Subject: Hand-pushed Mars rover toy

Hello,

We sell science toys online and want a six-wheeled toy Mars rover for children of three and up. A child pushes it along. It should look like the real machines: solar panels, a camera mast that turns, a dish, a rod antenna, and a tool arm in front.

The arm is the play value. It must swing at least 25° to each side, bring the tool within 5 mm of the floor, and lift it over a 50 mm box. Raising and lowering should be done from up on the deck, away from the arm's joints, without a control that spoils the look. Mast and arm must stay where they are set.

It ships fully assembled. Our stock mailer leaves 240 × 210 × 200 mm clear inside its pads, and packers won't fold anything, so it must fit in any pose. Keep it under 300 g for postage.

Broken and bent parts are our main reason for returns. Anything a child can grip must take the 67 N pull of 16 CFR 1500.53 without coming off, breaking or staying bent. It must also survive four drops from 0.9 m with no metal end exposed, and a child leaning on the deck with 100 N. Anything that turns up to a stop must take 0.8 N·m against it. It should stand on a 10° slope in any pose.

We plan 50,000 a year and need it in our warehouse for under 6 dollars. The maker is a toy moulding shop with hand assembly benches. It has no paint line, and it won't run a mould with more than two slides.

Can you send us a design?

Regards,
Product manager

---

## What the brief asks of the structure

The hard cases come from hands, not from driving.

- **Pull, 67 N.** On the camera head it is a long lever. On the arm, 68.5 mm from the shoulder, it makes 67 × 68.5 = 4.6 N·m if the arm is stiff.
- **Leaning, 100 N.** On an uneven floor one middle or rear wheel can carry its whole side, 50 N with the hand in the middle and more beside it.
- **Mailer.** Any pose must fit, so I count the arm straight ahead and the dish straight astern together.
- **Price.** Under 6 dollars rules out paint, and every extra joint has to earn its place.

## Who lifts the arm, and how

| Choice | Option | What settles it |
|---|---|---|
| Control on the deck | Knob above the arm's root | The mast's flange comes within 3.3 mm of that axis, so there is no room for a grip |
| | **The dish as handle** | Its centre is 42 mm from its post, an easy grip that belongs to the look |
| Drive to the arm | Crank and link | Couples both ways: with a stiff arm, 67 N on the tool puts 67 × 68.5 / 12.3 = 373 N in the link |
| | **Face cam and lever** | Pushes one way only, and the lever can lift off its seat |
| Side frames | Live rocker and bogie | Four pivots, and a link to keep the body level |
| | **Rigid, with dummy pivots** | One moulding a side; on rough ground a wheel may hang |

The price decides the last choice.

The arm hinges on a 2 mm steel pin in a turret, which swings 31° each way. Its tail ends in a ball that lies on the turret's upright axis when the arm is up, so swinging the raised arm doesn't change its height. A lever's foot holds that ball down. To go from 14° up to about 37° down, the ball must rise 12.3 × (sin 45° + sin 6°) = 10 mm. The cam's lobe is 5.7 mm high, and the lever's arms are 41 mm to the foot and about 24 mm to the toe: 5.7 × 41 / 24 = 9.7 mm. The foot's tilt gives the rest, because the lowered arm's tail stands nearly 4 mm ahead of the axis. Swinging the lowered arm therefore shifts the tool's height by up to 3 mm.

With the dish near astern the arm is up. Turned either way, it lets the arm sink by its own weight. If a child forces the arm down, the lever's trunnions rise up to 4.4 mm in their slots against a light spring.

## Holding a pose

Mast, turret and dish are each held by a stainless wave spring of 10 N. At the turret, the spring's face alone gives about 10 N × 0.2 × 4.2 mm = 8 mN·m. The arm's weight on a 10° slope asks for under 1 mN·m.

The dish stops after 312° of travel, when a lug on the cam meets a block in the body. At 0.8 N·m and 9.75 mm radius the lug sees 82 N on about 8 mm², or 10 MPa.

## The mast as a closed tube

A pull at the lens line acts 83 mm above the deck. Two screwed half-shells would open at the bottom, so both are cemented into a one-piece foot, around its stub. At the waist, 7 mm up, tongue and stub make a solid 12.4 mm round: 67 × 76 / 187 mm³ = 27 MPa, against about 40 MPa for ABS.

## Parts that bend instead of breaking

A hard arm 6.8 mm thick would see 67 × 64 / 30.9 mm³ = 139 MPa at its root. Arm and rod antenna are therefore solid, semi-rigid TPU of 60 Shore D. They fold over in a parcel or a fist and spring back.

## Wheels that stay on

All six wheels are alike, 39 mm across. Each turns with its own 2.5 mm headed steel pin, put through the frame from inboard and pressed 12 mm deep into a blind hole in the hub cap. The cap is keyed and cemented into the wheel. A 67 N pull puts 67 / (π × 2.5 × 10) = 0.9 MPa on its 10 mm knurl. The drafted tread touches at its inboard rim, 11 mm from where the cap's tight fit begins, so 50 N bends the pin to 50 × 11 / 1.53 = 359 MPa, close to the yield of this steel when cold-worked.

Free wheels would let the toy roll down a 10° slope: at 300 g it takes 0.3 × 9.81 × sin 10° × 19.5 = 10 mN·m to hold it. A wave spring of 4 N therefore fills the 0.4 mm of end play between each hub and the frame. It drags at its own face and under the pin's head, with 4 × 0.2 × (2.5 + 2.1) = 3.7 mN·m a wheel, so three wheels give 11 mN·m while the others hang. A gap that is 0.1 mm off changes this by a third.

## Materials and processes

At 50,000 a year every plastic piece but the stickers earns a mould, in its own colour.

| Pieces | Material | Process | What it asks of the shape |
|---|---|---|---|
| Body | ABS | Injection moulding | Open tub; one slide a side for the frame's lands and bosses |
| Deck with wings | ABS | Injection moulding | 2 mm shell; bearings and ribs hang below, along the draw |
| Side frames, plugs | ABS | Injection moulding | Frames cored from inboard, all bores along the draw |
| Wheels, hub caps | ABS | Injection moulding | Drawn along the axle |
| Mast shells, mast foot, camera bar, lenses | ABS | Injection moulding | Shells split on the mast's middle plane |
| Dish, turret, lever saddle | ABS | Injection moulding | One slide cores the dish's post; side pins core the holes in the turret's ears |
| Cam, lift lever, mast washer | Acetal | Injection moulding | Low friction against ABS and steel |
| Arm, rod antenna | TPU | Injection moulding | Split lengthwise; one slide each, for the tool's sunk face and the rod's screw hole |
| Wheel and shoulder pins | Steel C10C, nickel plated | Cold heading, knurled | Plain shank and one head |
| Lever spring | Stainless 304 | Coiling | Closed ends |
| Stickers | PET film | Die cutting | Sunk seats, except for the foil on the tool's centre boss |

Bought in are 20 tapping screws of 2.2, 2.6 and 2.9 mm and nine wave springs, six of them for the wheels. There are no cables or hoses.

## Building it upside down

The deck lies in a nest with its solar stickers on. The finished mast goes through it and takes its spring, washer and screw from below. The rod, the lever with its saddle, and the cam with the dish follow, then the turret with the arm. The body closes everything with four screws.

Each frame, with its pins already in, takes four screws: two under snap-in plugs and two inside the wheels. A wave spring then goes over each pin, the wheels are pressed on, and the dish and tool stickers go on last. The body's lands back the middle and rear pins during pressing; the front pins stand ahead of the body and need a support in the fixture.

For service, the four deck screws can be reached from below with the wheels on. The wheels and frames are not meant to come off.

## Check against the brief

| Target | Verdict |
|---|---|
| Mailer 240 × 210 × 200 mm | Met: 215 × 182 × 175 mm in the worst pose |
| Under 300 g | Met by estimate: 230 g, or about 263 g summed piece by piece, which leaves 37 g for the stronger legs and spindle; to be weighed |
| Swing 25° each way | Met: 31° |
| Tool within 5 mm of the floor, over 50 mm | Met by calculation: lower edge at 0 to 3 mm, depending on the swing, and at 62 mm; to be tried on samples |
| Control on the deck | Met: the dish |
| Poses hold | To be tested; at the turret friction gives 8 mN·m against under 1. Whether the dish stays put with the lever's toe on the cam's slope is still to be worked out |
| 67 N pull | **Missed at the front wheels and, on paper, at the dish.** The wheels' slender legs start to yield at an estimated 25 to 30 N and keep a set of about 7 mm at 67 N, though they shouldn't break. The mast's waist sees 27 MPa without the notch effect of its sharp corner, and a factor of 40 / 27 = 1.5 would use up the ABS, so that corner needs a radius and a new sum; the mast's seat in the deck, the rod and the lenses are to be tested. So are arm and turret: two corners of the turret's roof may yield locally, so it needs a broader bearing face |
| 0.8 N·m at a stop | To be tested: the dish's slotted spindle is estimated elastic just up to 0.8 N·m, so there is no margin. A full 67 N at the dish makes 2.8 N·m and may mark a slot's corner. Spindle and keys must become 2.8 / 0.8 = 3.5 times as strong, which may thicken the dish's post, and the stop and the dish's neck have to be worked out for the same load: the neck sees 67 × 26 / 43 mm³ = 41 MPa, as much as ABS can take. The arm's swing and shoulder stops are to be tested too |
| 100 N on the deck | **Missed on paper at the wheel pins**, which come close to yield when one wheel carries its whole side. With the hand 20 mm off the middle that is 100 × 53 / 66 = 80 N, or 80 × 11 / 1.53 = 575 MPa, so they must become thicker. The deck panel and the front legs are to be tested |
| Drops | **Missed on exposed metal ends**, the rest to be tested; the wheel pins end blind in the caps and their heads are sunk, while the shoulder pin's head is flush and its tip 0.5 mm below the ear's face. Both lie open, as do the front wheel pins' heads; they need covers, which aren't in the model yet |
| 10° slope | Met by estimate against tipping: with the centre of mass about 63 mm up, its line shifts 11 mm, against 33 mm to the nearest side. To be tested when pointed downhill: three braked wheels give 11 mN·m against the 10 mN·m that a 300 g toy asks for. That margin is thin: with gaps 0.1 mm too wide they give only 11 × 2 / 3 = 7 mN·m, and the toy rolls, so the springs need more travel, to even out their force, before the drag is tried on samples. The push gets harder: all six wheels take 6 × 3.7 / 19.5 = 1.1 N, over 40% of the toy's weight, and whether they still turn on a smooth floor is to be tried; if the hard ABS skids, the tread needs a softer band |
| 50,000 a year, two slides, no paint | Slides and paint met: the body needs the most slides, two, and all colours are moulded in. For the volume, mould cavities and bench hours are to be worked out |
| Under 6 dollars | Not costed; served by hand drive, rigid frames, six equal wheels and moulded-in colour. The shop must price moulds, parts and bench time before release |

The front legs are my trade for the slim rover look. They must become at least 67 / 25 = 2.7 times as strong in bending and twist, and so must the rocker that joins them to the body: it sees 67 × 43 / 54 mm³ = 53 MPa in bending alone. That costs some grams and some of that look.

The model below still has the slim legs with their weak rocker, the 2.5 mm wheel pins, the weaker spindle with its present keys, stop and dish's neck, and the open pin ends. All four hold up its release, as each misses a target.

design.py (build123d, millimetres) builds the pieces and their assembly, and ends with product, the parts list, where each made piece names the folder of its shop programs. Its other words: bodies: what moves as one, the first standing still; joins: how the copies of a body hold; joints: a tree, each at 0 in the pose drawn; stops: copies that meet at the end of a range; followers: pushed along until they touch; rolls: how it runs on the floor; springs: their two ends; order: each copy with the way it comes from, and how far; show: about six seconds of the product at work; along: threaded on before the wire is fixed; yearly: how many are made in a year; spec: the ratings, loads, sizes and flows of such a product; tools: tool points with their payload. Part 1 of 2:

FILE: design.py
"""Six-wheeled toy Mars rover. The front is toward -x and its left toward -y.

It rolls when it is pushed. Its camera mast pans and its arm swings by hand, and its dish is the handle
that lifts the arm: turned either way from astern, it lets the tool down to the ground.
"""

from functools import cache
from math import atan2, cos, degrees, hypot, radians, sin, tan

from build123d import *


# Mouldings in general
WALL, RIB = 1.8, 1.2
DRAFT, FINE_DRAFT = 1, 0.6
PLAY, SLIP = 0.3, 0.2  # on the diameter: a running fit, and one that only locates
KNURL_GRIP = 0.03  # on a pin's shank; its knurl, which stands 0.15 higher and does the holding, is drawn smooth
FILM = 0.2  # self-adhesive stickers
BOND = 0.05  # on each side, for solvent cement
SEAM_W, SEAM_DEPTH = 0.5, 0.3  # the grooves round the mast's neck and the dish's post

# Pan-head tapping screws (ISO 7049 form): diameter, head, pilot hole, clearance hole
BIG_D, BIG_HEAD, BIG_PILOT, BIG_CLEAR = 2.6, 4.9, 2.1, 2.9
SMALL_D, SMALL_HEAD, SMALL_PILOT, SMALL_CLEAR = 2.2, 4.2, 1.75, 2.5
PIVOT_SCREW_D, PIVOT_HEAD, PIVOT_PILOT, PIVOT_CLEAR = 2.9, 5.5, 2.3, 3.2
SHORT_SCREW, LONG_SCREW, PIVOT_SCREW = 8, 9.5, 16
SMALL_BOSS_D, BIG_BOSS_D, SEAT = 4.6, 5.6, 1.6  # SEAT: the floor under a screw's head

# Light wave springs that hold mast, turret and dish where they are set: bore, outside, free height
SMALL_WAVE, DISH_WAVE, WAVE_T, WAVE_GAP = (6.4, 10.4, 1.2), (10.3, 14.6, 1.8), 0.2, 0.6
WHEEL_WAVE, WHEEL_WAVE_T = (3, 7, 0.7), 0.12  # fills a wheel's end play and brakes it, so that the toy stands on a slope

# Wheels and their pins
WHEEL_R, WHEEL_W, LUGS = 19.5, 26.5, 12
FRONT_X, MIDDLE_X, REAR_X = -52, 4, 52
FRONT_RIM_Y, RIM_Y = 39, 33
LUG_ANGLE, LOW_RIB_ANGLE, FLUTE_ANGLE = 17.5, 5.5, 10
CARCASS_R, LOW_RIB_R, SHOULDER_Z = 17.8, 18.7, 18.8
CAP_R, CAP_SEAT_Z, CAP_GROOVE = 11.4, 23.9, (6, 8.2)
HUB_Z, HUB_D, SPOKES = 5.5, 9, 4
STEM_D, STEM_FLAT = 5.6, 2.3
END_PLAY = 0.4
PIN_D, PIN_HEAD_D, PIN_HEAD_H, PIN_KNURL = 2.5, 5, 1.2, 10  # middle and rear heads meet the body's land before the wheel's spring is flat
PIN_SEAT_Y, PIN_TIP_Z, PIN_GRIP = 29.8, 23, 12

# Body
BELLY_Z, NOSE_Z, LOBE_Z, SEAM_Z = 15, 45.8, 62, 77.5
BODY_HALF, BOX_FRONT_X, NOSE_X, TUB_WALL = 28.2, -3.5, -30.2, 1.6
SHELF_Z, LOBE_X = 72.5, 31
ARCH_X, ARCH_Z, ARCH_TOP, ARCH_FOOT = 28, 31.5, 10.3, 14.5
PANEL_HALF, PANEL_TOP_Z, PANEL_FOOT_Z = 21, 60, 20
TOWERS = [(-9, 17.5), (-9, -17.5), (51, 12), (51, -12)]  # deck screws, within reach from below with the wheels on
TOWER_Z, TOWER_D, PILASTER_Y = 74, 8, 24

# Side frames
FRAME_Y, LEG_Y, DROP_Y, BAR_Y, BLOCK_Y, RING_Y = 28.4, 36, 31.6, 35.6, 37, 37.6
FRAME_WALL, LEG_WALL, ROCKER_WALL = 1.6, 2.2, 2.8
LEG_RIBS, LEG_SLOPE = [(-49, 30), (-26, 50)], 42
ROCKER_AT, BOGIE_AT, RING_R, PLUG_D = (2.5, 63.5), ((MIDDLE_X + REAR_X) / 2, 47.8), 7.3, 10
FRAME_BOSS_Y, PLUG_Y, RING_POCKET = 31.5, 36.7, 2.9
CATCH_X, CATCH_W, CATCH_T, CATCH_BARB = 4.5, 2.4, 1, 0.4  # the plugs' snap legs
FOOT_HALF, FOOT_TOP_Z, DROP_HALF, DROP_BOSS_D = 4.5, 27.2, 4, 8.4
LEG_SCREW_Z, LEG_BOSS_D = 27, 9  # inside its wheel each drop leg is screwed to the body
LINK_SEAT = (9, 23, 60.5, 66)  # where the link lies on the body
STRUT, STRUT_Y = [(0, 51), (8, 51), (8, 62), (-6.5, 60), (-6.5, 56.5), (0, 52)], 34.6
KNEE_TOP, KNEE_BOTTOM, ROCKER_SLOPE, ROCKER_HALF = (-17.6, 63), (-16, 52.8), 16, 4.3
ROCKER_BANDS = [(-15.8, 4), (-10.2, 2.8)]  # place along the rocker, width
LINK = [(5, 59), (14, 61), (18.5, 59.5), (23, 51), (34.5, 52), (30.5, 61.5), (23, 66.5), (5, 68)]
BLOCK_L, BLOCK_H, BLOCK_OUT, BAND_W, BAND_OUT, BAR_H = 11, 9.6, 23.5, 3, 12, 7.2

# Deck: an equilateral triangle with clipped corners, and a wing on each side
DECK_X, DECK_SIDE, DECK_CLIP, DECK_CORNER = 20.5, 40, 69, 5
DECK_Z, DECK_WALL, WING_Z = 84.5, 2, 83
UNDER_Z = DECK_Z - DECK_WALL
SIDE_WING_ROOT, REAR_WING_ROOT, WING_RIM, WING_CORNER, WING_EDGE, WING_UNDER_EDGE = 37.5, 33, 4.4, 3.6, 2.6, 1.5
CELL_IN, CELL_OUT, CELL_SLANT = 45.2, 62.5, 19
SIDE_CELL_HALF, REAR_CELL_HALF, SIDE_WING_SHIFT = 62.7, 43.6, 7.9
WINGS = [(-120, SIDE_WING_SHIFT, SIDE_CELL_HALF, SIDE_WING_ROOT), (120, -SIDE_WING_SHIFT, SIDE_CELL_HALF, SIDE_WING_ROOT),
         (0, 0, REAR_CELL_HALF, REAR_WING_ROOT)]
LINE_W, LINE_DEPTH, LONG_LINE_PITCH = 0.7, 0.25, 24
CROSS_LINE_X, CROSS_GROUP_PITCH, CROSS_LINE_PITCH = 3.8, 14, 2.2
COLLAR_Z, DECK_RIB_Z = 78, 78.5  # lower ends of the bearings and ribs under the deck

# Mast; heights from the deck
MAST_X, MAST_PAN = -11, 15
SPIGOT_D, SPIGOT_L, PIVOT_D, RETAINER_D, RETAINER_T, KEY_W, KEY_H = 12, 4.6, 6.1, 11, 3.2, 1.2, 0.9
FLANGE_R, FLANGE_H, COLUMN_R, WAIST_R, WAIST_Z, NECK_R = 12.7, 3.8, 8.2, 7.6, 7, 7
LOW_COLLAR, HIGH_COLLAR = (12.1, 15.3, 18.7), (10, 48.7, 51.8)  # radius, from, to
GUSSET_T = 2
TONGUE_R, TONGUE_Z, STUB_R, STUB_Z = 6.2, 2, 4.4, 18  # both shells reach down into the foot, round its stub
NECK_SEAM_Z = 56.3
BARREL_Z, BARREL_R, BARREL_HALF, BARREL_COLLAR_R, BARREL_COLLAR_W = 65.6, 8.5, 27.3, 10.2, 3.3
BARREL_SCREWS, COLUMN_SCREWS = (-8, 16), (22.5, 45)
MAST_SPIGOT_X = 2.2  # the screw bosses enter the rear shell this far

# Camera bar; heights from its underside
BAR_Z, BAR_HALF, CAMERA_H = BARREL_Z + BARREL_COLLAR_R, 32.2, 15
BAR_BACK, BAR_FLOOR, BAR_TOP_X, BAR_FRONT, BAR_LIP = 8.5, 5.3, 4.3, -6.5, 2.2
LENS_Z = 7.2
BIG_LENS = dict(y=23.6, d=9.4, seat=-7.5, length=4.5, stem=6, root=11)
SMALL_LENS = dict(y=7.8, d=7.4, seat=-4.5, length=4, stem=4.4, root=9)
LENS_RIM, LENS_RECESS, LENS_STEM_L = 0.9, 0.5, 3
LUG_T, LUG_W = 2.6, 8.4  # hold the bar between the shells

# Dish and rod antenna; heights from the deck
ANTENNA_X, ANTENNA_Y = 43, 30
DISH_AZIMUTH, DISH_RANGE = -32, (-153, 159)  # its stop leaves a finger's width between dish and mast
DISH_COLLAR_R, DISH_COLLAR_H, POST_R, POST_FLARE_R, POST_H = 8.6, 11.3, 7.1, 7.8, 28
NECK_Z, DISH_X, DISH_R, DISH_T, DISH_RECESS_R, DISH_RECESS = 34, 42, 14, 6, 11.3, 1.9
WEB_T, DISH_NECK_R, NECK_GUSSET_T = 5.4, 3.5, 4.6
DISH_BOSS_Z, DISH_SPIGOT_H = 19.5, 3
DISH_KEYS = (0, 150)  # the webs that time the dish to the cam are not opposite, so that it fits one way only
ROD_D, ROD_H, BALL_D, ROD_COLLAR_D, ROD_COLLARS = 5.5, 48.5, 10.2, 7.9, [(4.8, 9.6), (11.6, 16.4)]
ROD_FOOT_L, ROD_PILOT = 10, 1.9  # in its socket, which also takes the whole length of its screw

# Turret and arm; places on the arm from the shoulder
TURRET_X, DRUM_R, DRUM_BORE_R, SILL_Z = -27, 8.8, 7, 51.6
SHOULDER_OUT, ARM_Z, EAR_R, EAR_Y = 12.3, 57, 3.9, 7.5
ARM_SWING, ARM_PITCH = 27, 14
SWING_LIMIT, SHOULDER_RANGE = 31, (-54, 5.5)  # the ears stop just short of the window; the tail meets the turret
SWING_LUG_R, SWING_LUG_HALF = 12.2, 14
ROOT_R, ROOT_W, ARM_R = 4.5, 7.4, 3.4
ELBOW_X, ELBOW_R, ELBOW_W = -23.3, 5.3, 8.4
WRIST_X, WRIST_L, WRIST_H, WRIST_W, WRIST_RECESS, DIAL_X = -47, 16.5, 12, 8.4, 2.2, -56.5
PLATE_X, PLATE_T, PLATE_W, PLATE_H, PLATE_FOLD = -68.5, 3.3, 21, 25, 15
PLATE_RIM, PLATE_RECESS, PLATE_BOSS_D = 1.7, 0.8, 8.2
SHOULDER_PIN_D, SHOULDER_HEAD_D, SHOULDER_HEAD_H = 2, 3.2, 0.7
JOURNAL_D, PIP_D, PIP_L, DRUM_GAP_Z, DRUM_GAP_MARGIN = 10.6, 6.1, 2.2, 61.8, 25
TAIL_T, TAIL_R, TAIL_RISE = 3.4, 1.8, 8
HAUNCH_L, HAUNCH_W = 10.4, 6.8  # the tail's broad root, which reaches over both of the arm's stops in the turret
HAUNCH = [(0, -4.2), (4.5, -3.9), (7, -2), (HAUNCH_L, -1.3), (HAUNCH_L, 0.5), (0, 2.7)]  # along and across the tail
ROOF_X, ROOF_Z, ROOF_SLOPE, ROOF_CORNER = -8.4, 63.1, 36, 0.4  # where the roof of the clevis starts to rise into the drum

# The drive: a face cam under the dish rocks a lever, whose foot holds the arm's tail down on the turret's axis
SPINDLE_D, CAM_HUB_D, CROWN_H = 10, 14.8, 5.5
CAM_R, CAM_Z, CAM_HIGH_Z, CAM_LOW_Z = 12, 68.5, 76.4, 70.7
RAMP, ARM_UP_AT = (-0.5, 10.4), 20  # the slope's ends across the cam; the dish's angle at the middle of the lobe
STOP_HEADING, STOP_HALF, STOP_LUG_R, STOP_LUG_H = -90, 10, (8, 11.5), 3
STOP_RIB_R, STOP_RIB_T, STOP_RIB_HALF = 12.3, 1.4, 9  # a buttress across the stop's outer end, clear of the lug's way
LIFT_ARM, LIFT_Z, LIFT_T, TRUNNION_D, TRUNNION_HALF, TOE_R = 41, 71, 2.6, 3, 4.6, 1.5
LIFT_FOOT = (-3.2, 3, -5.4, 3)  # along and across, from the turret's axis: lowered on the left, the arm holds its tail 3.3 to that side
LIFT_FOOT_T, LIFT_FOOT_R, LIFT_FOOT_SWING = 2, 6.2, 2  # rounded to clear the drum, toward which it swings as it rises
HANGER_HALF, NOSE_GUIDE_X, TOE_GUIDE, TOE_GUIDE_Z, GUIDE_T = 3.6, -15, (13, 18.4), 71, 2  # along the lever from its trunnions
LIFT_FLOAT = 4.4  # if the arm is forced down, the lever rises off its saddle against the spring
SADDLE_Z, SADDLE_T, SADDLE_W, SADDLE_SCREW_Y = 67.2, 2.4, 5.4, 8
SPRING_X, SPRING_SEAT_Z, SPRING_D, SPRING_WIRE, SPRING_COILS, SPRING_FREE = 6.5, 75.4, 5, 0.45, 6, 13.5


def polar(r, angle, about=(0, 0)):
    return (about[0] + r * cos(radians(angle)), about[1] + r * sin(radians(angle)))


def bearing(a, b):
    return degrees(atan2(b[1] - a[1], b[0] - a[0]))


def lean(length, angle=FINE_DRAFT):
    return length * tan(radians(angle))


# Places that follow from the sizes
TURRET, DISH = (TURRET_X, 0), (ANTENNA_X, -ANTENNA_Y)
LIFT_HEADING = bearing(TURRET, DISH)
LIFT = polar(LIFT_ARM, LIFT_HEADING, TURRET)
SPRING, SPRING_PEG_D = polar(SPRING_X, LIFT_HEADING, LIFT), SPRING_D - 1.6
SADDLE_SCREW = polar(SADDLE_SCREW_Y, LIFT_HEADING + 90, LIFT)
TOE_X = hypot(DISH[0] - LIFT[0], DISH[1] - LIFT[1]) - CAM_R
DROPS = (MIDDLE_X, REAR_X)
ROD, ROD_SEAT_Z = (ANTENNA_X, ANTENNA_Y), DECK_Z - ROD_FOOT_L - SEAT
JOURNAL_Z = NOSE_Z + WALL + WAVE_GAP
TAIL_TOP_Z = ARM_Z + SHOULDER_OUT * sin(radians(TAIL_RISE - ARM_PITCH)) + TAIL_R


def level(z, down=False):
    """A level plane with x and y as in the piece; looking down, y is turned round."""
    return Plane((0, 0, z), x_dir=(1, 0, 0), z_dir=(0, 0, -1 if down else 1))


def outline(points, corner=0):
    """A polygon, anticlockwise, with rounded corners."""
    turn = sum(a[0] * b[1] - b[0] * a[1] for a, b in zip(points, [*points[1:], points[0]]))
    with BuildSketch() as shape:
        Polygon(*(points if turn > 0 else points[::-1]), align=None)
        if corner:
            fillet(shape.vertices(), corner)
    return shape.sketch


def oblong(x0, x1, y0, y1, corner=0):
    return outline([(x0, y0), (x1, y0), (x1, y1), (x0, y1)], corner)


def disc(d, at=(0, 0)):
    with BuildSketch() as shape, Locations(at):
        Circle(d / 2)
    return shape.sketch


def sector(r0, r1, start, end):
    """A fan with straight sides that covers a ring from r0 to r1."""
    steps = [start + (end - start) * k / 4 for k in range(5)]
    if end - start < 30:
        steps = [start, end]
    return outline([polar(r0, start), *(polar(r1, a) for a in steps), *([polar(r0, end)] if r0 else [])])


def pad(sketch, plane, height, taper=FINE_DRAFT, edge=0):
    """A sketch raised from a plane, with draft and a rounded top edge."""
    with BuildPart() as body:
        extrude(sketch, height, dir=(0, 0, 1))
        if taper:
            draft(body.faces().filter_by(Plane.XY, reverse=True), Plane.XY, taper)
        if edge:
            fillet(body.faces().sort_by(Axis.Z)[-1].edges(), edge)
    return body.part.moved(plane.location)


def both_ways(sketch, plane, half, taper=FINE_DRAFT, edge=0):
    """A pad on each side of a parting plane."""
    with BuildPart() as body:
        add(pad(sketch, plane, half, taper, edge))
        mirror(about=plane)
    return body.part


def turned(profile, plane=Plane.XY):
    """A solid of revolution about a plane's normal, from corners (r, height) or (r, height, radius)."""
    with BuildPart() as body:
        with BuildSketch(Plane.XZ) as section:
            add(outline([p[:2] for p in profile]))
            for r, h, radius in (p for p in profile if len(p) > 2):
                fillet(section.vertices().sort_by_distance((r, h, 0))[0], radius)
        revolve(axis=Axis.Z)
    return body.part.moved(plane.location)


def peg(d, plane, height, at=(0, 0), taper=FINE_DRAFT, tip=0):
    """A round boss or core pin of diameter d at its root, with a chamfered tip."""
    r = d / 2 - lean(height, taper)
    end = [(r, height - tip), (r - tip, height)] if tip else [(r, height)]
    return turned([(0, 0), (d / 2, 0), *end, (0, height)], Plane(plane.from_local_coords((*at, 0)), x_dir=plane.x_dir, z_dir=plane.z_dir))


def hole(d, plane, depth, at=(0, 0), taper=0, mouth=0.3):
    """A cored hole with a lead-in at its mouth."""
    profile = [(0, 0), (d / 2 + mouth, 0), (d / 2, mouth), (d / 2 - lean(depth, taper), depth), (0, depth)]
    return turned(profile, Plane(plane.from_local_coords((*at, 0)), x_dir=plane.x_dir, z_dir=plane.z_dir))


def pilot(d, plane, depth, at=(0, 0)):
    """A drafted hole for a tapping screw, of diameter d halfway down."""
    return hole(d + lean(depth), plane, depth, at, FINE_DRAFT)


def cut(shape):
    add(shape, mode=Mode.SUBTRACT)


def trim(shape):
    add(shape, mode=Mode.INTERSECT)


# ---------------------------------------------------------------- wheels


def stem_form(extra=0):
    """The cap's stem, with the flat that keys it in the wheel."""
    with BuildSketch() as section:
        Circle(STEM_D / 2 + lean(CAP_SEAT_Z - HUB_Z) + extra)
        with Locations((STEM_FLAT + lean(CAP_SEAT_Z - HUB_Z) + extra, 0)):
            Rectangle(STEM_D, 2 * STEM_D, align=(Align.MIN, Align.CENTER), mode=Mode.SUBTRACT)
    return pad(section.sketch, level(CAP_SEAT_Z, down=True), CAP_SEAT_Z - HUB_Z)


@cache
def make_wheel():
    """A cup, open inboard at z = 0, with broad lugs that run over its shoulder and a low rib between each two."""
    seat_r, inner_r, roof = CAP_R + PLAY / 2, CARCASS_R - 1.6, CAP_SEAT_Z - 1.6
    slope = lean(SHOULDER_Z)
    with BuildPart() as lug:
        add(turned([(seat_r, 0), (WHEEL_R, 0), (WHEEL_R - slope, SHOULDER_Z, 1), (16.5, WHEEL_W - 2, 1), (seat_r, WHEEL_W + 0.2)]))
        trim(pad(sector(8, WHEEL_R + 2, -LUG_ANGLE / 2, LUG_ANGLE / 2), Plane.XY, WHEEL_W + 1))
    with BuildPart() as low_rib:
        add(turned([(inner_r, 0), (LOW_RIB_R, 0), (LOW_RIB_R - slope, SHOULDER_Z - 1.5), (inner_r, SHOULDER_Z + 1)]))
        trim(pad(sector(15, WHEEL_R + 2, -LOW_RIB_ANGLE / 2, LOW_RIB_ANGLE / 2), Plane.XY, WHEEL_W))
    with BuildPart() as flute:
        add(turned([(14, 0), (inner_r + 1.1, 0), (inner_r + 1.1 - slope, SHOULDER_Z - 1), (14, roof - 0.3)]))
        trim(pad(sector(13, WHEEL_R, -FLUTE_ANGLE / 2, FLUTE_ANGLE / 2), Plane.XY, WHEEL_W))
    with BuildPart() as wheel:
        add(turned([(0, 0), (CARCASS_R, 0), (CARCASS_R - slope, SHOULDER_Z - 0.4), (15.3, WHEEL_W - 3.4), (seat_r + 0.3, WHEEL_W - 1.8),
                    (seat_r + 0.3, CAP_SEAT_Z), (0, CAP_SEAT_Z)]))
        with PolarLocations(0, LUGS):
            add(lug.part)
        with PolarLocations(0, LUGS, start_angle=180 / LUGS):
            add(low_rib.part)
        cut(turned([(0, 0), (inner_r, 0), (inner_r - slope, SHOULDER_Z - 1), (14.2, roof - 0.7), (12, roof), (0, roof)]))
        with PolarLocations(0, LUGS):
            cut(flute.part)
        with BuildPart() as spoke:
            add(pad(oblong(3.5, inner_r + 0.6, -0.7, 0.7), level(roof + 0.5, down=True), roof - HUB_Z - 1.5))
            trim(turned([(0, 0), (inner_r + 0.5, 0), (inner_r + 0.5, SHOULDER_Z - 0.6), (14.5, roof), (12, roof + 0.4), (0, roof + 0.4)]))
            with PolarLocations(0, SPOKES - 1, start_angle=360 / SPOKES, angular_range=360 - 360 / SPOKES):
                add(spoke.part)
            spoke.part = spoke.part.rotate(Axis.Z, 180 / LUGS)
        add(peg(HUB_D + 0.4, level(roof + 0.5, down=True), roof + 0.5 - HUB_Z, tip=0.3))
        cut(stem_form(SLIP / 2))
    return wheel.part


@cache
def make_hub_cap():
    """Rim, ring groove and centre disc; it lies as on the wheel."""
    floor = CAP_SEAT_Z + 1.4
    with BuildPart() as cap:
        add(turned([(0, CAP_SEAT_Z), (CAP_R, CAP_SEAT_Z), (CAP_R - 0.1, WHEEL_W - 0.3, 0.7), (CAP_GROOVE[1] + 0.3, WHEEL_W + 0.1, 0.6),
                    (CAP_GROOVE[1] - 0.2, floor),
                    (CAP_GROOVE[0] + 0.2, floor), (CAP_GROOVE[0] - 0.2, WHEEL_W - 0.3, 0.5), (0, WHEEL_W - 0.2)]))
        add(stem_form())
        # The pin bottoms with its whole end on the floor of a blind hole, which sets the wheel's end play
        lead = PIN_TIP_Z - HUB_Z - PIN_GRIP
        cut(hole(PIN_D - KNURL_GRIP + 2 * lean(lead), level(HUB_Z), lead, taper=FINE_DRAFT))
        cut(peg(PIN_D - KNURL_GRIP, level(HUB_Z + lead), PIN_GRIP, taper=0))
    return cap.part


def headed_pin(d, length, head_d, head_h):
    """A cold-headed pin: its head stands on z = 0 and its shank points down."""
    with BuildPart() as pin:
        add(turned([(0, -length), (d / 2 - 0.3, -length), (d / 2, 0.3 - length), (d / 2, 0), (head_d / 2, 0), (head_d / 2, head_h, 0.3),
                    (0, head_h)]))
    return pin.part


FRONT_PIN_L, PIN_L = (rim + PIN_TIP_Z - PIN_SEAT_Y for rim in (FRONT_RIM_Y, RIM_Y))
SHOULDER_PIN_L = 2 * EAR_Y - SHOULDER_HEAD_H - 0.5


def make_front_wheel_pin():
    return headed_pin(PIN_D, FRONT_PIN_L, PIN_HEAD_D, PIN_HEAD_H)


def make_wheel_pin():
    return headed_pin(PIN_D, PIN_L, PIN_HEAD_D, PIN_HEAD_H)


def make_shoulder_pin():
    return headed_pin(SHOULDER_PIN_D, SHOULDER_PIN_L, SHOULDER_HEAD_D, SHOULDER_HEAD_H)


# ---------------------------------------------------------------- side frames

AXLES = [(FRONT_X, FRONT_RIM_Y), (MIDDLE_X, RIM_Y), (REAR_X, RIM_Y)]


def leg_foot(axle, d):
    """The outline round a drop leg's axle and its screw."""
    with BuildSketch() as shape, Locations((axle, (WHEEL_R + LEG_SCREW_Z) / 2)):
        SlotCenterToCenter(LEG_SCREW_Z - WHEEL_R, d, rotation=90)
    return shape.sketch


@cache
def make_left_frame():
    """A rigid rocker and bogie with dummy pivots, cored from inboard."""
    inboard = Plane.XZ.offset(FRAME_Y)
    x, z = BOGIE_AT
    rocker = Pos(*ROCKER_AT) * Rot(0, 0, ROCKER_SLOPE)
    foot_front, foot_back = FRONT_X - FOOT_HALF, FRONT_X + FOOT_HALF
    leg = outline([(foot_front + 0.2, FOOT_TOP_Z - 3), (foot_back - 0.2, FOOT_TOP_Z - 3), (foot_back - 0.2, FOOT_TOP_Z - 1.2), KNEE_BOTTOM, KNEE_TOP,
                   (foot_front + 0.2, FOOT_TOP_Z + 0.2)], 1)
    foot = outline([(foot_front, FOOT_TOP_Z - 0.5), (foot_front, WHEEL_R - 2.5), (foot_front + 2, WHEEL_R - FOOT_HALF),
                    (foot_back - 2, WHEEL_R - FOOT_HALF), (foot_back, WHEEL_R - 2.5), (foot_back, FOOT_TOP_Z - 2), (FRONT_X, FOOT_TOP_Z + 0.8)], 1)
    blocks = [oblong(x + s * BLOCK_OUT - BLOCK_L / 2, x + s * BLOCK_OUT + BLOCK_L / 2, z - BLOCK_H / 2, z + BLOCK_H / 2, 1.2) for s in (-1, 1)]
    with BuildPart() as frame:
        add(pad(leg, inboard, LEG_Y - FRAME_Y, DRAFT, 0.7))
        add(pad(foot, inboard, FRONT_RIM_Y + HUB_Z - END_PLAY - FRAME_Y, FINE_DRAFT, 0.5))
        add(pad(rocker * oblong(-21.5, 0, -ROCKER_HALF, ROCKER_HALF), inboard, BAR_Y - FRAME_Y, DRAFT, 0.8))
        for place, width in ROCKER_BANDS:
            add(pad(rocker * oblong(place - width / 2, place + width / 2, -5, 5, 1.2), inboard, BLOCK_Y - FRAME_Y - 0.4, DRAFT, 0.9))
        add(pad(outline(LINK, 1.5), inboard, BAR_Y - FRAME_Y - 0.3, DRAFT, 0.6))
        add(pad(oblong(x - BLOCK_OUT, x + BLOCK_OUT, z - BAR_H / 2, z + BAR_H / 2), inboard, BAR_Y - FRAME_Y, DRAFT, 0.6))
        # A strut under the rocker's ring closes the frame, so that a pull on the front wheel reaches all the screws
        add(pad(outline(STRUT), inboard, STRUT_Y - FRAME_Y, DRAFT, 0.4))
        for side, block in zip((-1, 1), blocks):
            add(pad(block, inboard, BLOCK_Y - FRAME_Y, DRAFT, 0.8))
            add(pad(oblong(x + side * BAND_OUT - BAND_W / 2, x + side * BAND_OUT + BAND_W / 2, z - 4.6, z + 4.6, 0.9), inboard,
                    BLOCK_Y - FRAME_Y - 0.2, DRAFT, 0.6))
        for axle in DROPS:
            add(pad(oblong(axle - DROP_HALF, axle + DROP_HALF, WHEEL_R, z - 3), inboard, DROP_Y - FRAME_Y, DRAFT, 0.4))
            add(pad(leg_foot(axle, LEG_BOSS_D), inboard, BAR_Y - FRAME_Y, DRAFT, 0.4))
            add(peg(DROP_BOSS_D, inboard, RIM_Y + HUB_Z - END_PLAY - FRAME_Y, (axle, WHEEL_R), DRAFT, 0.4))
        for at in (ROCKER_AT, BOGIE_AT):
            add(pad(disc(2 * RING_R, at), inboard, RING_Y - FRAME_Y, DRAFT, 0.7))

        # Pockets; what stays between them are the ribs
        deep = BAR_Y - FRAME_WALL - FRAME_Y
        with BuildSketch() as channel:
            add(offset(leg, -LEG_WALL, kind=Kind.INTERSECTION, mode=Mode.PRIVATE))
            with Locations(*LEG_RIBS):
                Rectangle(FRAME_WALL, 30, rotation=LEG_SLOPE, mode=Mode.SUBTRACT)
        for pocket in channel.faces().sort_by(Axis.X)[1:]:
            cut(pad(pocket, inboard, LEG_Y - LEG_WALL - FRAME_Y, DRAFT))
        slot = ROCKER_HALF - ROCKER_WALL
        cut(pad(rocker * oblong(-19, -RING_R - 2.5, -slot, slot, 1.4), inboard, BAR_Y - ROCKER_WALL - FRAME_Y, DRAFT, 0.6))
        cut(pad(outline([(2.6, z), (5.4, z), (5.4, 57), (-1, 57), (2.6, 53.6)]), inboard, STRUT_Y - LEG_WALL - FRAME_Y, DRAFT))
        pockets = [outline([(12, 63), (14.4, 63.3), (20.2, 61.4), (24, 54.6), (30.8, 54.6), (28.5, 60), (22.2, 64.1), (12, 64.9)]),
                   *(offset(block, -FRAME_WALL, mode=Mode.PRIVATE) for block in blocks),
                   *(oblong(x + s * near, x + s * far, z - 2, z + 2) for s in (-1, 1)
                     for near, far in ((RING_R + 0.2, BAND_OUT - RIB / 2), (BAND_OUT + RIB / 2, BLOCK_OUT - BLOCK_L / 2)))]
        for pocket in pockets:
            cut(pad(pocket, inboard, deep, DRAFT))
        cut(pad(outline([(foot_front + 1.8, WHEEL_R + 3.9), (foot_back - 1.8, WHEEL_R + 3.9), (foot_back - 1.8, FOOT_TOP_Z - 0.6),
                         (FRONT_X + 0.6, FOOT_TOP_Z + 2.6), (foot_front + 1.8, FOOT_TOP_Z - 0.5)]), inboard, deep, DRAFT))
        cut(pad(oblong(foot_front + 2, foot_back - 2.6, WHEEL_R + 4.1, FOOT_TOP_Z - 1.4, 0.5), inboard,
                FRONT_RIM_Y + HUB_Z - END_PLAY - FRAME_Y - FRAME_WALL))

        # Bores for the wheel pins, with their heads sunk
        for axle, rim in AXLES:
            cut(hole(PIN_HEAD_D + 0.4, inboard, PIN_SEAT_Y - FRAME_Y, (axle, WHEEL_R)))
            length = rim + HUB_Z - END_PLAY - PIN_SEAT_Y
            cut(hole(PIN_D + PLAY + 2 * lean(length), Plane.XZ.offset(PIN_SEAT_Y), length, (axle, WHEEL_R), FINE_DRAFT))

        # Each ring takes a boss of the body from inboard, and a screw and a plug from outboard
        outboard = Plane((0, -RING_Y, 0), x_dir=(1, 0, 0), z_dir=(0, 1, 0))
        for at in (ROCKER_AT, BOGIE_AT):
            cut(hole(BIG_BOSS_D + PLAY, inboard, FRAME_BOSS_Y - FRAME_Y, at, FINE_DRAFT))
            for s in (-1, 1):  # windows for the plug's legs, and ledges for their barbs
                opening = oblong(s * (BIG_BOSS_D / 2 - 0.3), s * (CATCH_X + 0.05), -CATCH_W / 2 - 0.4, CATCH_W / 2 + 0.4)
                cut(pad(Pos(at) * opening, inboard, FRAME_BOSS_Y + SEAT - FRAME_Y))
                ledge = oblong(s * (CATCH_X - 1), s * (CATCH_X + CATCH_BARB + 0.5), -CATCH_W / 2 - 0.5, CATCH_W / 2 + 0.5)
                cut(pad(Pos(at) * ledge, inboard, RING_POCKET))
            cut(peg(BIG_CLEAR, inboard, RING_Y - FRAME_Y, at, 0))
            cut(hole(PLUG_D, outboard, RING_Y - FRAME_BOSS_Y - SEAT, (at[0], -at[1]), FINE_DRAFT, 0.5))

        # So does the foot of each drop leg, where the wheel hides the screw
        for axle in DROPS:
            cut(hole(BIG_BOSS_D + PLAY, inboard, FRAME_BOSS_Y - FRAME_Y, (axle, LEG_SCREW_Z), FINE_DRAFT))
            cut(peg(BIG_CLEAR, inboard, BAR_Y - FRAME_Y, (axle, LEG_SCREW_Z), 0))
            cut(hole(BIG_HEAD + 0.5, outboard.offset(RING_Y - BAR_Y), BAR_Y - FRAME_BOSS_Y - SEAT, (axle, -LEG_SCREW_Z), FINE_DRAFT))
    return frame.part


@cache
def make_right_frame():
    with BuildPart() as frame:
        add(mirror(make_left_frame(), Plane.XZ, mode=Mode.PRIVATE))
    return frame.part


PLUG_H = PLUG_Y - FRAME_BOSS_Y - SEAT
CATCH_Z = FRAME_Y + RING_POCKET - FRAME_BOSS_Y - SEAT - SLIP
CATCH_ROOT_X = CATCH_X - SLIP


@cache
def make_plug():
    """Snaps into a ring of the frame over its screw. A blade in the notch over a leg frees it."""
    r, face, tip = PLUG_D / 2 - SLIP, CATCH_ROOT_X + 0.06, CATCH_X + CATCH_BARB
    under, back, end = PLUG_H - RIB, face - CATCH_T, CATCH_Z - 1.5
    with BuildPart() as plug:
        add(turned([(r - 1.3, 0), (r - 0.3, 0), (r, 0.3), (r + lean(PLUG_H), PLUG_H), (0, PLUG_H), (0, under), (r - 1.4, under)]))
        cut(pad(oblong(-PLUG_D, PLUG_D, -CATCH_W / 2 - 1.2, CATCH_W / 2 + 1.2), Plane.XY, under))
        for s in (-1, 1):
            cut(pad(oblong(s * CATCH_ROOT_X, s * PLUG_D, -CATCH_W / 2 - 0.1, CATCH_W / 2 + 0.1), level(under), RIB, 0))
            leg = [(back - 0.1, under + 0.2), (CATCH_ROOT_X, under + 0.2), (CATCH_ROOT_X, under), (face, CATCH_Z), (tip, CATCH_Z),
                   (tip, CATCH_Z - 0.4), (face, end), (back, end)]
            with BuildPart():
                extrude(Plane.XZ * outline([(s * x, z) for x, z in leg]), CATCH_W, both=True)
                trim(pad(oblong(-PLUG_D, PLUG_D, -CATCH_W / 2 - 0.05, CATCH_W / 2 + 0.05), level(PLUG_H, down=True), PLUG_H - end))
    return plug.part


# ---------------------------------------------------------------- body and deck


def triangle(inset=0):
    """The deck's outline."""
    side, clip = DECK_SIDE - inset, DECK_CLIP - inset
    half = (2 * side - clip) * tan(radians(30))
    return outline([polar(hypot(clip, half), corner + s * degrees(atan2(half, clip)), (DECK_X, 0)) for corner in (60, 180, 300) for s in (-1, 1)])


def body_plan(inset, front, half=DECK_CLIP, corner=3.5):
    with BuildSketch() as plan:
        add(triangle(inset))
        add(oblong(front + inset, DECK_X + DECK_CLIP, inset - half, half - inset), mode=Mode.INTERSECT)
        fillet([v for v in plan.vertices() if abs(v.Y) > DECK_SIDE and v.X > DECK_X], DECK_CORNER - inset)
        fillet([v for v in plan.vertices() if abs(v.Y) < DECK_SIDE], corner - inset)
    return plan.sketch


def body_form(inset=0):
    """The tub's outside or, inset by its wall, the room in it: a tray under the deck, a nose and a box."""
    rim, edge = level(SEAM_Z, down=True), 2.2 - inset
    with BuildPart() as tray:
        add(pad(body_plan(inset, NOSE_X), rim, SEAM_Z - LOBE_Z + 2, DRAFT))
        split(bisect_by=Plane((0, BODY_HALF, LOBE_Z + inset), z_dir=(0, -lean(1), 1)), keep=Keep.TOP)  # draft for the slides
        fillet(tray.faces().sort_by(Axis.Z)[0].edges(), edge)
        # Ahead of its rear lobes the tray is shallow, to clear the frames
        ramp_x, shelf_z = LOBE_X + inset * 0.4, SHELF_Z + inset
        cut(pad(outline([(NOSE_X - 5, 0), (ramp_x + LOBE_Z + inset, 0), (ramp_x - SHELF_Z + LOBE_Z, shelf_z), (NOSE_X - 5, shelf_z)]),
                Plane.XZ.offset(-DECK_CLIP), DECK_CLIP, DRAFT).moved(Pos(0, 0, lean(DECK_CLIP - BODY_HALF, DRAFT))))
        split(bisect_by=Plane.XZ, keep=Keep.BOTTOM)
        mirror(about=Plane.XZ)
    with BuildPart() as form:
        add(pad(body_plan(inset, BOX_FRONT_X, BODY_HALF), rim, SEAM_Z - BELLY_Z - inset, DRAFT, edge))
        foot, top = ARCH_FOOT + 2 + inset * 1.1, ARCH_TOP + inset * 0.6
        arch = [(ARCH_X - foot, BELLY_Z - 4), (ARCH_X + foot, BELLY_Z - 4), (ARCH_X + top, ARCH_Z + inset), (ARCH_X - top, ARCH_Z + inset)]
        extrude(Plane.XZ * outline(arch, 1 + inset), BODY_HALF + 1, both=True, mode=Mode.SUBTRACT)
        add(pad(body_plan(inset, NOSE_X, BODY_HALF), rim, SEAM_Z - NOSE_Z - inset, DRAFT, edge))
        add(tray.part)
    return form.part


SILL_D = 2 * DRUM_R + 0.7


def window():
    """The opening for the turret, over the sill."""
    return peg(SILL_D + 2 * lean(SEAM_Z - SILL_Z), level(SEAM_Z, down=True), SEAM_Z - SILL_Z, TURRET)


LIFT_PLANE = Plane((*LIFT, 0), x_dir=(*polar(1, LIFT_HEADING), 0), z_dir=(0, 0, 1))
FRAME_SCREWS = [ROCKER_AT, BOGIE_AT, *((axle, LEG_SCREW_Z) for axle in DROPS)]


def frame_seats():
    """The lands on a flank that its frame is screwed down on; those of the drop legs also back the wheel pins in the press."""
    x, z = BOGIE_AT
    with BuildSketch() as seats:
        with Locations(ROCKER_AT, BOGIE_AT):
            Circle(RING_R - 0.3)
        add(oblong(*LINK_SEAT, 1))
        with Locations((x - BLOCK_OUT, z), (x + BLOCK_OUT, z)):
            RectangleRounded(BLOCK_L / 2, BLOCK_H - 0.6, 1)
        for axle in DROPS:
            add(leg_foot(axle, LEG_BOSS_D - 2))
    return seats.faces()


@cache
def make_body():
    """One tub, open at the top."""
    back = DECK_X + DECK_SIDE
    with BuildPart() as inside:
        for x, y in TOWERS:
            floor = NOSE_Z if x < 0 else BELLY_Z
            add(peg(TOWER_D + 2 * lean(TOWER_Z - floor), level(floor), TOWER_Z + 1 - floor, (x, y)))
            if floor == BELLY_Z:  # a rib ties each tall tower to the back
                add(pad(oblong(x, back, y - 1.1, y + 1.1), level(floor), TOWER_Z - 4 - floor))
        for side in (-1, 1):  # pilasters give the frames' screws their full thread
            for x, z in (ROCKER_AT, BOGIE_AT):
                add(pad(oblong(x - 5.5, x + 5.5, side * PILASTER_Y, side * BODY_HALF), level(BELLY_Z), z + BIG_BOSS_D / 2 - BELLY_Z))
        stop = Pos(DISH) * sector(STOP_LUG_R[0] - 2, STOP_LUG_R[1] + 2, STOP_HEADING - STOP_HALF, STOP_HEADING + STOP_HALF)
        buttress = Pos(DISH) * Rot(0, 0, STOP_HEADING) * oblong(STOP_RIB_R, STOP_RIB_R + STOP_RIB_T, -STOP_RIB_HALF, STOP_RIB_HALF)
        for plan in (stop, buttress):  # keeps the dish off the mast
            add(pad(plan, level(LOBE_Z + 1), CAM_Z - 0.6 - LOBE_Z - 1))
        for side in (-1, 1):  # curved walls that stop the turret's lug
            with BuildPart():
                add(peg(2 * SWING_LUG_R, level(NOSE_Z), ARM_Z - NOSE_Z, TURRET))
                trim(pad(Pos(TURRET) * sector(0, 2 * DRUM_R, side * (SWING_LIMIT + SWING_LUG_HALF), side * 110), level(NOSE_Z), ARM_Z - NOSE_Z))
        trim(body_form(TUB_WALL / 2))
    with BuildPart() as body:
        add(body_form())
        cut(body_form(TUB_WALL))
        add(inside.part)
        for x, y in TOWERS:
            floor = NOSE_Z if x < 0 else BELLY_Z
            cut(hole(BIG_HEAD + 0.4 + 2 * lean(TOWER_Z - floor), level(floor), TOWER_Z - WALL - floor, (x, y), FINE_DRAFT))
            cut(hole(BIG_BOSS_D + PLAY, level(TOWER_Z + 1, down=True), 1, (x, -y), mouth=0.2))
            cut(peg(BIG_CLEAR, level(TOWER_Z - 3), 4, (x, y), 0))

        # The sill, the window over it and the turret's lower bearing
        cut(window())
        add(pad(disc(SILL_D, TURRET), level(SILL_Z, down=True), SILL_Z - NOSE_Z, DRAFT, 3))
        cut(hole(JOURNAL_D + PLAY, level(SILL_Z, down=True), SILL_Z - NOSE_Z - WALL, TURRET, FINE_DRAFT, 0.8))
        cut(hole(PIP_D + 0.5, level(NOSE_Z), WALL, TURRET))  # for the turret's pip

        # The sunk panel in the back, which runs out above the belly
        panel = Plane((back - lean(SEAM_Z - PANEL_FOOT_Z, DRAFT), 0, PANEL_FOOT_Z), x_dir=(0, 1, 0), z_dir=(1, 0, -lean(1)))
        top = PANEL_TOP_Z - PANEL_FOOT_Z
        cut(pad(outline([(-PANEL_HALF, top), (-PANEL_HALF - 0.5, -2), (PANEL_HALF + 0.5, -2), (PANEL_HALF, top)]), panel, 1, 0))

        # Lands and bosses for the frames
        sunk = BODY_HALF - TUB_WALL
        for seat in frame_seats():
            land = pad(seat, Plane.XZ.offset(sunk), FRAME_Y - sunk, DRAFT)
            add([land, mirror(land, Plane.XZ, mode=Mode.PRIVATE)])
        for side in (-1, 1):
            for x, z in FRAME_SCREWS:
                add(peg(BIG_BOSS_D, Plane((x, side * FRAME_Y, z), z_dir=(0, side, 0)), FRAME_BOSS_Y - FRAME_Y, tip=0.3))
                cut(pilot(BIG_PILOT, Plane((x, side * FRAME_BOSS_Y, z), z_dir=(0, -side, 0)), FRAME_BOSS_Y - PILASTER_Y + 0.3))
    return body.part


def wing_place(heading, shift):
    return Pos(DECK_X, 0) * Rot(0, 0, heading) * Pos(0, shift)


def wing_plan(half, grow, root, corner):
    """The trapezoid of a solar sticker, grown all round and run in to root."""
    slant = tan(radians(CELL_SLANT))
    ends = [(x, half + grow / cos(radians(CELL_SLANT)) - (x - CELL_IN) * slant) for x in (root, CELL_OUT + grow)]
    return outline([*((x, -y) for x, y in ends), *ends[::-1]], corner)

@cache
def make_deck():
    """Deck and wings in one shell; the bearings and their ribs hang under it."""
    under, mast = level(UNDER_Z + 0.2, down=True), (MAST_X, 0)
    top, drop = level(DECK_Z, down=True), lambda z: UNDER_Z + 0.2 - z
    flip = lambda at: (at[0], -at[1])
    with BuildPart() as deck:
        add(pad(body_plan(0, DECK_X - 2 * DECK_CLIP, corner=DECK_CORNER), level(SEAM_Z), DECK_Z - SEAM_Z, DRAFT, 1))
        for heading, shift, half, root in WINGS:
            with BuildPart() as wing:
                extrude(level(SEAM_Z) * wing_plan(half, WING_RIM, root, WING_CORNER), WING_Z - SEAM_Z)
                fillet(wing.faces().sort_by(Axis.Z)[-1].edges(), WING_EDGE)
                fillet(wing.faces().sort_by(Axis.Z)[0].edges(), WING_UNDER_EDGE)
                cut(pad(wing_plan(half, WING_RIM - 2.6, DECK_SIDE + 0.8, 1.8), level(SEAM_Z), WING_Z - DECK_WALL - SEAM_Z, DRAFT, 0.8))
                for k in (-1, 0, 1):  # ribs
                    add(pad(oblong(DECK_SIDE, CELL_OUT + 2.6, k * half / 2 - RIB / 2, k * half / 2 + RIB / 2), level(WING_Z - 1.5, down=True), 3,
                            DRAFT))
                cut(pad(wing_plan(half, 0.2, CELL_IN - 0.2, 1.2), level(WING_Z - FILM), 1, 0))
                wing.part = wing.part.moved(wing_place(heading, shift))
        cut(pad(body_plan(WALL, DECK_X - 2 * DECK_CLIP, corner=DECK_CORNER), level(SEAM_Z), UNDER_Z - SEAM_Z, DRAFT, 0.8))

        # Ribs that carry a push on mast or dish into the deck
        with BuildPart():
            mast_ribs = [-125, 0, 45, 125, *(bearing(mast, tower) for tower in TOWERS[:2])]
            for at, headings, reach in ((mast, mast_ribs, 24), (DISH, [LIFT_HEADING + a for a in range(45, 360, 90)], 20)):
                for heading in headings:
                    add(pad(Pos(flip(at)) * Rot(0, 0, -heading) * oblong(5, reach, -RIB / 2, RIB / 2), under, drop(DECK_RIB_Z)))
            extrude(level(SEAM_Z) * triangle(WALL / 2), DECK_Z - SEAM_Z, mode=Mode.INTERSECT)

        # The turret's collar, the mast's cup, the dish's bearing and the rod's socket
        add(peg(2 * DRUM_R + 2 * SEAT, under, drop(DECK_RIB_Z), TURRET))
        add(peg(SPIGOT_D + PLAY + 2 * SEAT, under, drop(COLLAR_Z), mast))
        cut(hole(SPIGOT_D + PLAY + 0.1, top, DECK_Z - COLLAR_Z - SEAT, mast, FINE_DRAFT))
        cut(peg(PIVOT_D + PLAY + 0.1, top, DECK_Z - COLLAR_Z, mast, 0))
        cut(hole(2 * (DRUM_R - lean(COLLAR_Z - ARM_Z)) + PLAY, level(COLLAR_Z), UNDER_Z - COLLAR_Z, TURRET, FINE_DRAFT, 0.9))
        add(peg(CAM_HUB_D, under, drop(COLLAR_Z), flip(DISH)))
        add(peg(2 * (DISH_COLLAR_R - WALL) - 0.3, level(DECK_Z - 0.5), DISH_SPIGOT_H + 0.5, DISH, tip=0.4))
        cut(hole(SPINDLE_D + PLAY, level(COLLAR_Z), DECK_Z + DISH_SPIGOT_H - COLLAR_Z, DISH, FINE_DRAFT))
        add(peg(ROD_D + 2 * WALL, under, drop(ROD_SEAT_Z), flip(ROD)))
        cut(hole(ROD_D + 0.1, top, ROD_FOOT_L, flip(ROD), FINE_DRAFT))
        cut(hole(BIG_CLEAR, level(ROD_SEAT_Z), SEAT, ROD, mouth=0.2))

        # Screw bosses
        for at in TOWERS:
            add(peg(BIG_BOSS_D + 0.6, under, drop(COLLAR_Z), flip(at)))
            add(peg(BIG_BOSS_D + 0.1, level(COLLAR_Z, down=True), COLLAR_Z - TOWER_Z, flip(at), tip=0.3))
            cut(hole(BIG_PILOT, level(TOWER_Z), UNDER_Z - TOWER_Z, at))

        # The lift lever's slotted hangers, the boss for its saddle and the peg for its spring. Cheeks ahead of the hangers keep
        # its foot over the arm's tail, and a fork ahead of its toe takes the cam's side thrust
        add(peg(SMALL_BOSS_D + 0.3, under, drop(SADDLE_Z), flip(SADDLE_SCREW), tip=0.2))
        cut(pilot(SMALL_PILOT, level(SADDLE_Z), UNDER_Z - SADDLE_Z - 3, SADDLE_SCREW))
        add(peg(SPRING_PEG_D, under, 2, flip(SPRING), 0, 0.4))
        r, mouth, roof = (TRUNNION_D + PLAY) / 2, LIFT_Z - 3, LIFT_Z + LIFT_FLOAT + TRUNNION_D / 2
        slot = [(r + 0.5, mouth - 0.1), (r + 0.06, mouth + 0.8), (r - 0.03, roof)]
        for side in (-1, 1):
            with BuildPart() as hanger:
                face, cheek, back = (side * y for y in (LIFT_T / 2 + 0.1, LIFT_T / 2 + 0.1 + GUIDE_T, TRUNNION_HALF - 0.4))
                plan = [(NOSE_GUIDE_X, face), (HANGER_HALF, face), (HANGER_HALF, back), (-HANGER_HALF, back), (-HANGER_HALF - 2, cheek),
                        (NOSE_GUIDE_X, cheek)]
                add(pad(outline(plan), under, drop(mouth), edge=0.5))
                add(pad(oblong(*TOE_GUIDE, face, cheek), under, drop(TOE_GUIDE_Z), edge=0.5))
                extrude(Plane.XZ * outline(slot + [(-x, z) for x, z in slot[::-1]]), TRUNNION_HALF, both=True, mode=Mode.SUBTRACT)
                hanger.part = hanger.part.moved(LIFT_PLANE.location)

        cheek_end = (LIFT_PLANE.location * Pos(NOSE_GUIDE_X + 0.8, (LIFT_T + GUIDE_T) / 2 + 0.1)).position
        tie = oblong(SPIGOT_D / 2 + 1, hypot(cheek_end.X - MAST_X, cheek_end.Y), -RIB / 2, RIB / 2)
        add(pad(Pos(mast) * Rot(0, 0, -bearing(mast, (cheek_end.X, cheek_end.Y))) * tie, under, drop(DECK_RIB_Z)))

        # Panel lines
        with BuildSketch(level(DECK_Z)):
            with Locations(*((CROSS_LINE_X + g * CROSS_GROUP_PITCH + k * CROSS_LINE_PITCH, 0) for g in range(-3, 4) for k in (-1, 0, 1))):
                Rectangle(LINE_W, 2 * DECK_CLIP)
            with GridLocations(0, LONG_LINE_PITCH, 1, 5):
                Rectangle(2 * DECK_CLIP, LINE_W)
            add(triangle(2), mode=Mode.INTERSECT)
            for at, d in ((mast, 2 * FLANGE_R - 4), (DISH, 2 * DISH_COLLAR_R - 1)):
                add(disc(d, at), mode=Mode.SUBTRACT)
        extrude(amount=-LINE_DEPTH, mode=Mode.SUBTRACT)
    return deck.part


# ---------------------------------------------------------------- mast and camera

FRONT = Plane((0, 0, 0), x_dir=(0, -1, 0), z_dir=(-1, 0, 0))  # sketches on it read as seen from ahead
BACK = Plane.YZ
MAST_SCREWS = [*((y, BARREL_Z) for y in BARREL_SCREWS), *((0, z) for z in COLUMN_SCREWS)]
PIVOT_Z = COLLAR_Z - WAVE_GAP - DECK_Z
BARREL = Plane((0, 0, BARREL_Z), z_dir=(0, 1, 0))


def collar(r, start, end, below, above):
    """The corners of a ring on a column; its faces slope for draft."""
    return [(below, start - lean(r - below, 2)), (r, start, 0.7), (r, end, 0.7), (above, end + lean(r - above, 2))]


def seam(r, z):
    """The corners of a fine groove round a column."""
    return [(r, z), (r - SEAM_DEPTH, z + 0.1), (r - SEAM_DEPTH, z + SEAM_W - 0.1), (r, z + SEAM_W)]


def mast_form():
    """Column and barrel, solid, on the tongue that enters the foot."""
    r, w, end = BARREL_COLLAR_R, BARREL_COLLAR_W, BARREL_HALF
    with BuildPart() as mast:
        tip = TONGUE_R - lean(WAIST_Z - TONGUE_Z)
        add(turned([(0, TONGUE_Z), (tip - 0.4, TONGUE_Z), (tip, TONGUE_Z + 0.4), (TONGUE_R, WAIST_Z), (WAIST_R, WAIST_Z),
                    *collar(*LOW_COLLAR, WAIST_R, COLUMN_R), *collar(*HIGH_COLLAR, COLUMN_R, NECK_R), *seam(NECK_R, NECK_SEAM_Z),
                    (NECK_R, BARREL_Z), (0, BARREL_Z)]))
        add(turned([(0, -end - 0.3), (r, -end, 1.3), (r, w - end, 0.5), (r - 0.9, w - end + 0.1), (r - 0.9, w - end + 1.1), (r, w - end + 1.2, 0.5),
                    (r, 2 * w - end + 1, 0.7), (BARREL_R, 2 * w - end + 1.1),
                    (BARREL_R, end - w - 0.1), (r, end - w, 0.7), (r, end, 1.3), (0, end + 0.3)], BARREL))
        # Eight gussets under the lower collar; the slanting ones lie along the draw
        with BuildPart():
            reach = LOW_COLLAR[0]
            for y, half in ((0, GUSSET_T / 2), (5.6, GUSSET_T / 2), (-5.6, GUSSET_T / 2)):
                add(both_ways(oblong(y - half - 0.1, y + half + 0.1, WAIST_Z - 1, LOW_COLLAR[1] + 1), BACK, reach))
            add(both_ways(oblong(-reach, reach, WAIST_Z - 1, LOW_COLLAR[1] + 1), BACK, GUSSET_T / 2 + 0.2))
            trim(turned([(0, WAIST_Z + 0.1), (COLUMN_R - 0.1, WAIST_Z + 0.2), (reach - 1.3, LOW_COLLAR[1] + 0.5), (0, LOW_COLLAR[1] + 0.5)]))
    return mast.part


def mast_room(inset=0):
    """The room inside both shells."""
    r, stub, end = BARREL_R - WALL + inset, STUB_R + BOND + inset, BARREL_HALF - 2 + inset
    column, neck = COLUMN_R - WALL + inset, NECK_R - WALL + inset
    with BuildPart() as room:
        add(turned([(0, TONGUE_Z), (stub, TONGUE_Z), (stub - lean(STUB_Z - TONGUE_Z), STUB_Z), (column, STUB_Z + 10),
                    (column, HIGH_COLLAR[1] + 0.5), (neck, HIGH_COLLAR[2]), (neck, BARREL_Z), (0, BARREL_Z)]))
        add(turned([(0, -end - 0.3), (r, -end, 1), (r, end, 1), (0, end + 0.3)], BARREL))
    return room.part


def mast_half(keep):
    with BuildPart() as half:
        add(mast_form())
        cut(mast_room())
        split(bisect_by=Plane.YZ, keep=keep)
    return half.part


@cache
def make_mast_front():
    """The front shell, with the screw bosses."""
    with BuildPart() as shell:
        with BuildPart():
            for at in MAST_SCREWS:
                add(peg(SMALL_BOSS_D + 0.2, BACK.offset(-BARREL_R), BARREL_R + MAST_SPIGOT_X, at, tip=0.3))
            for y in BARREL_SCREWS:  # shoulders that the camera bar's lugs are clamped on
                add(peg(SMALL_BOSS_D + 2.6, BACK.offset(-BARREL_R), BARREL_R - LUG_T, (y, BARREL_Z)))
            trim(mast_room(0.5))
        add(mast_half(Keep.BOTTOM))
        for y, z in MAST_SCREWS:
            cut(pilot(SMALL_PILOT, FRONT.offset(-MAST_SPIGOT_X), LONG_SCREW - SEAT + 0.7, (-y, z)))
        for y in BARREL_SCREWS:  # slots for the camera bar's lugs
            cut(pad(oblong(-y - LUG_W / 2 - 0.1, -y + LUG_W / 2 + 0.1, BARREL_Z + 4, BAR_Z), FRONT, LUG_T + SLIP, 0))
    return shell.part


@cache
def make_mast_rear():
    """The rear shell, with four sunk screws."""
    with BuildPart() as shell:
        with BuildPart():
            for at in MAST_SCREWS:
                add(peg(SMALL_BOSS_D + 3, FRONT.offset(-BARREL_R), BARREL_R, (-at[0], at[1])))
            trim(mast_room(0.5))
        add(mast_half(Keep.TOP))
        for y, z in MAST_SCREWS:
            cut(hole(SMALL_BOSS_D + SLIP + 0.05, BACK, MAST_SPIGOT_X, (y, z), DRAFT, 0.2))
            cut(peg(SMALL_CLEAR + 0.1, BACK, BARREL_R, (y, z)))
            cut(peg(SMALL_HEAD + 0.6, FRONT.offset(-BARREL_R - 0.5), BARREL_R + 0.5 - MAST_SPIGOT_X - SEAT, (-y, z)))
    return shell.part


@cache
def make_mast_foot():
    """Flange and neck in one ring. Both shells are cemented between neck and stub, so that they carry the head as a closed tube."""
    spigot, pivot, socket, floor = SPIGOT_D / 2, PIVOT_D / 2, TONGUE_R + BOND, TONGUE_Z - SLIP
    stub, depth = STUB_R - lean(STUB_Z - TONGUE_Z), PIVOT_SCREW - RETAINER_T + 1
    with BuildPart() as foot:
        add(turned([(0, 0), (FLANGE_R, 0), (FLANGE_R - lean(FLANGE_H, DRAFT), FLANGE_H, 0.7),
                    (COLUMN_R + lean(WAIST_Z - FLANGE_H, DRAFT), FLANGE_H, 0.5), (COLUMN_R, WAIST_Z, 0.3),
                    (socket + 0.3, WAIST_Z), (socket, WAIST_Z - 0.3), (socket - lean(WAIST_Z - floor), floor),
                    (STUB_R, floor), (stub, STUB_Z - 0.5), (stub - 0.5, STUB_Z), (0, STUB_Z)]))
        # Spigot, pivot and the cores in pivot and stub
        add(turned([(0, PIVOT_Z), (pivot - 0.4, PIVOT_Z), (pivot - 0.08, PIVOT_Z + 0.3), (pivot, 0, 0.5), (spigot - 1.6, 0, 0.5),
                    (spigot - 1.5, -SPIGOT_L), (spigot - 0.45, -SPIGOT_L), (spigot - 0.05, 0.4 - SPIGOT_L), (spigot, 0), (spigot, floor / 2),
                    (0, floor / 2)]))
        cut(peg(2 * (stub - WALL), level(STUB_Z, down=True), STUB_Z - PIVOT_Z - depth - SEAT, taper=DRAFT, tip=0.5))
        cut(pilot(PIVOT_PILOT, level(PIVOT_Z), depth))
        cut(pad(oblong(-pivot - 0.2, pivot + 0.2, -(KEY_W + SLIP) / 2, (KEY_W + SLIP) / 2), level(PIVOT_Z), KEY_H + SLIP, 0))
    return foot.part


@cache
def make_mast_washer():
    """Holds the mast down against its wave spring, and is keyed to the pivot so that the screw stays tight."""
    r = RETAINER_D / 2
    with BuildPart() as washer:
        add(turned([(0, 0), (r, 0), (r - 0.05, -2), (PIVOT_HEAD / 2 + 1, -RETAINER_T), (0, -RETAINER_T)]))  # coned to clear the lift lever
        Box(PIVOT_D - 0.4, KEY_W, KEY_H, align=(Align.CENTER, Align.CENTER, Align.MIN))
        Hole(PIVOT_CLEAR / 2)
    return washer.part
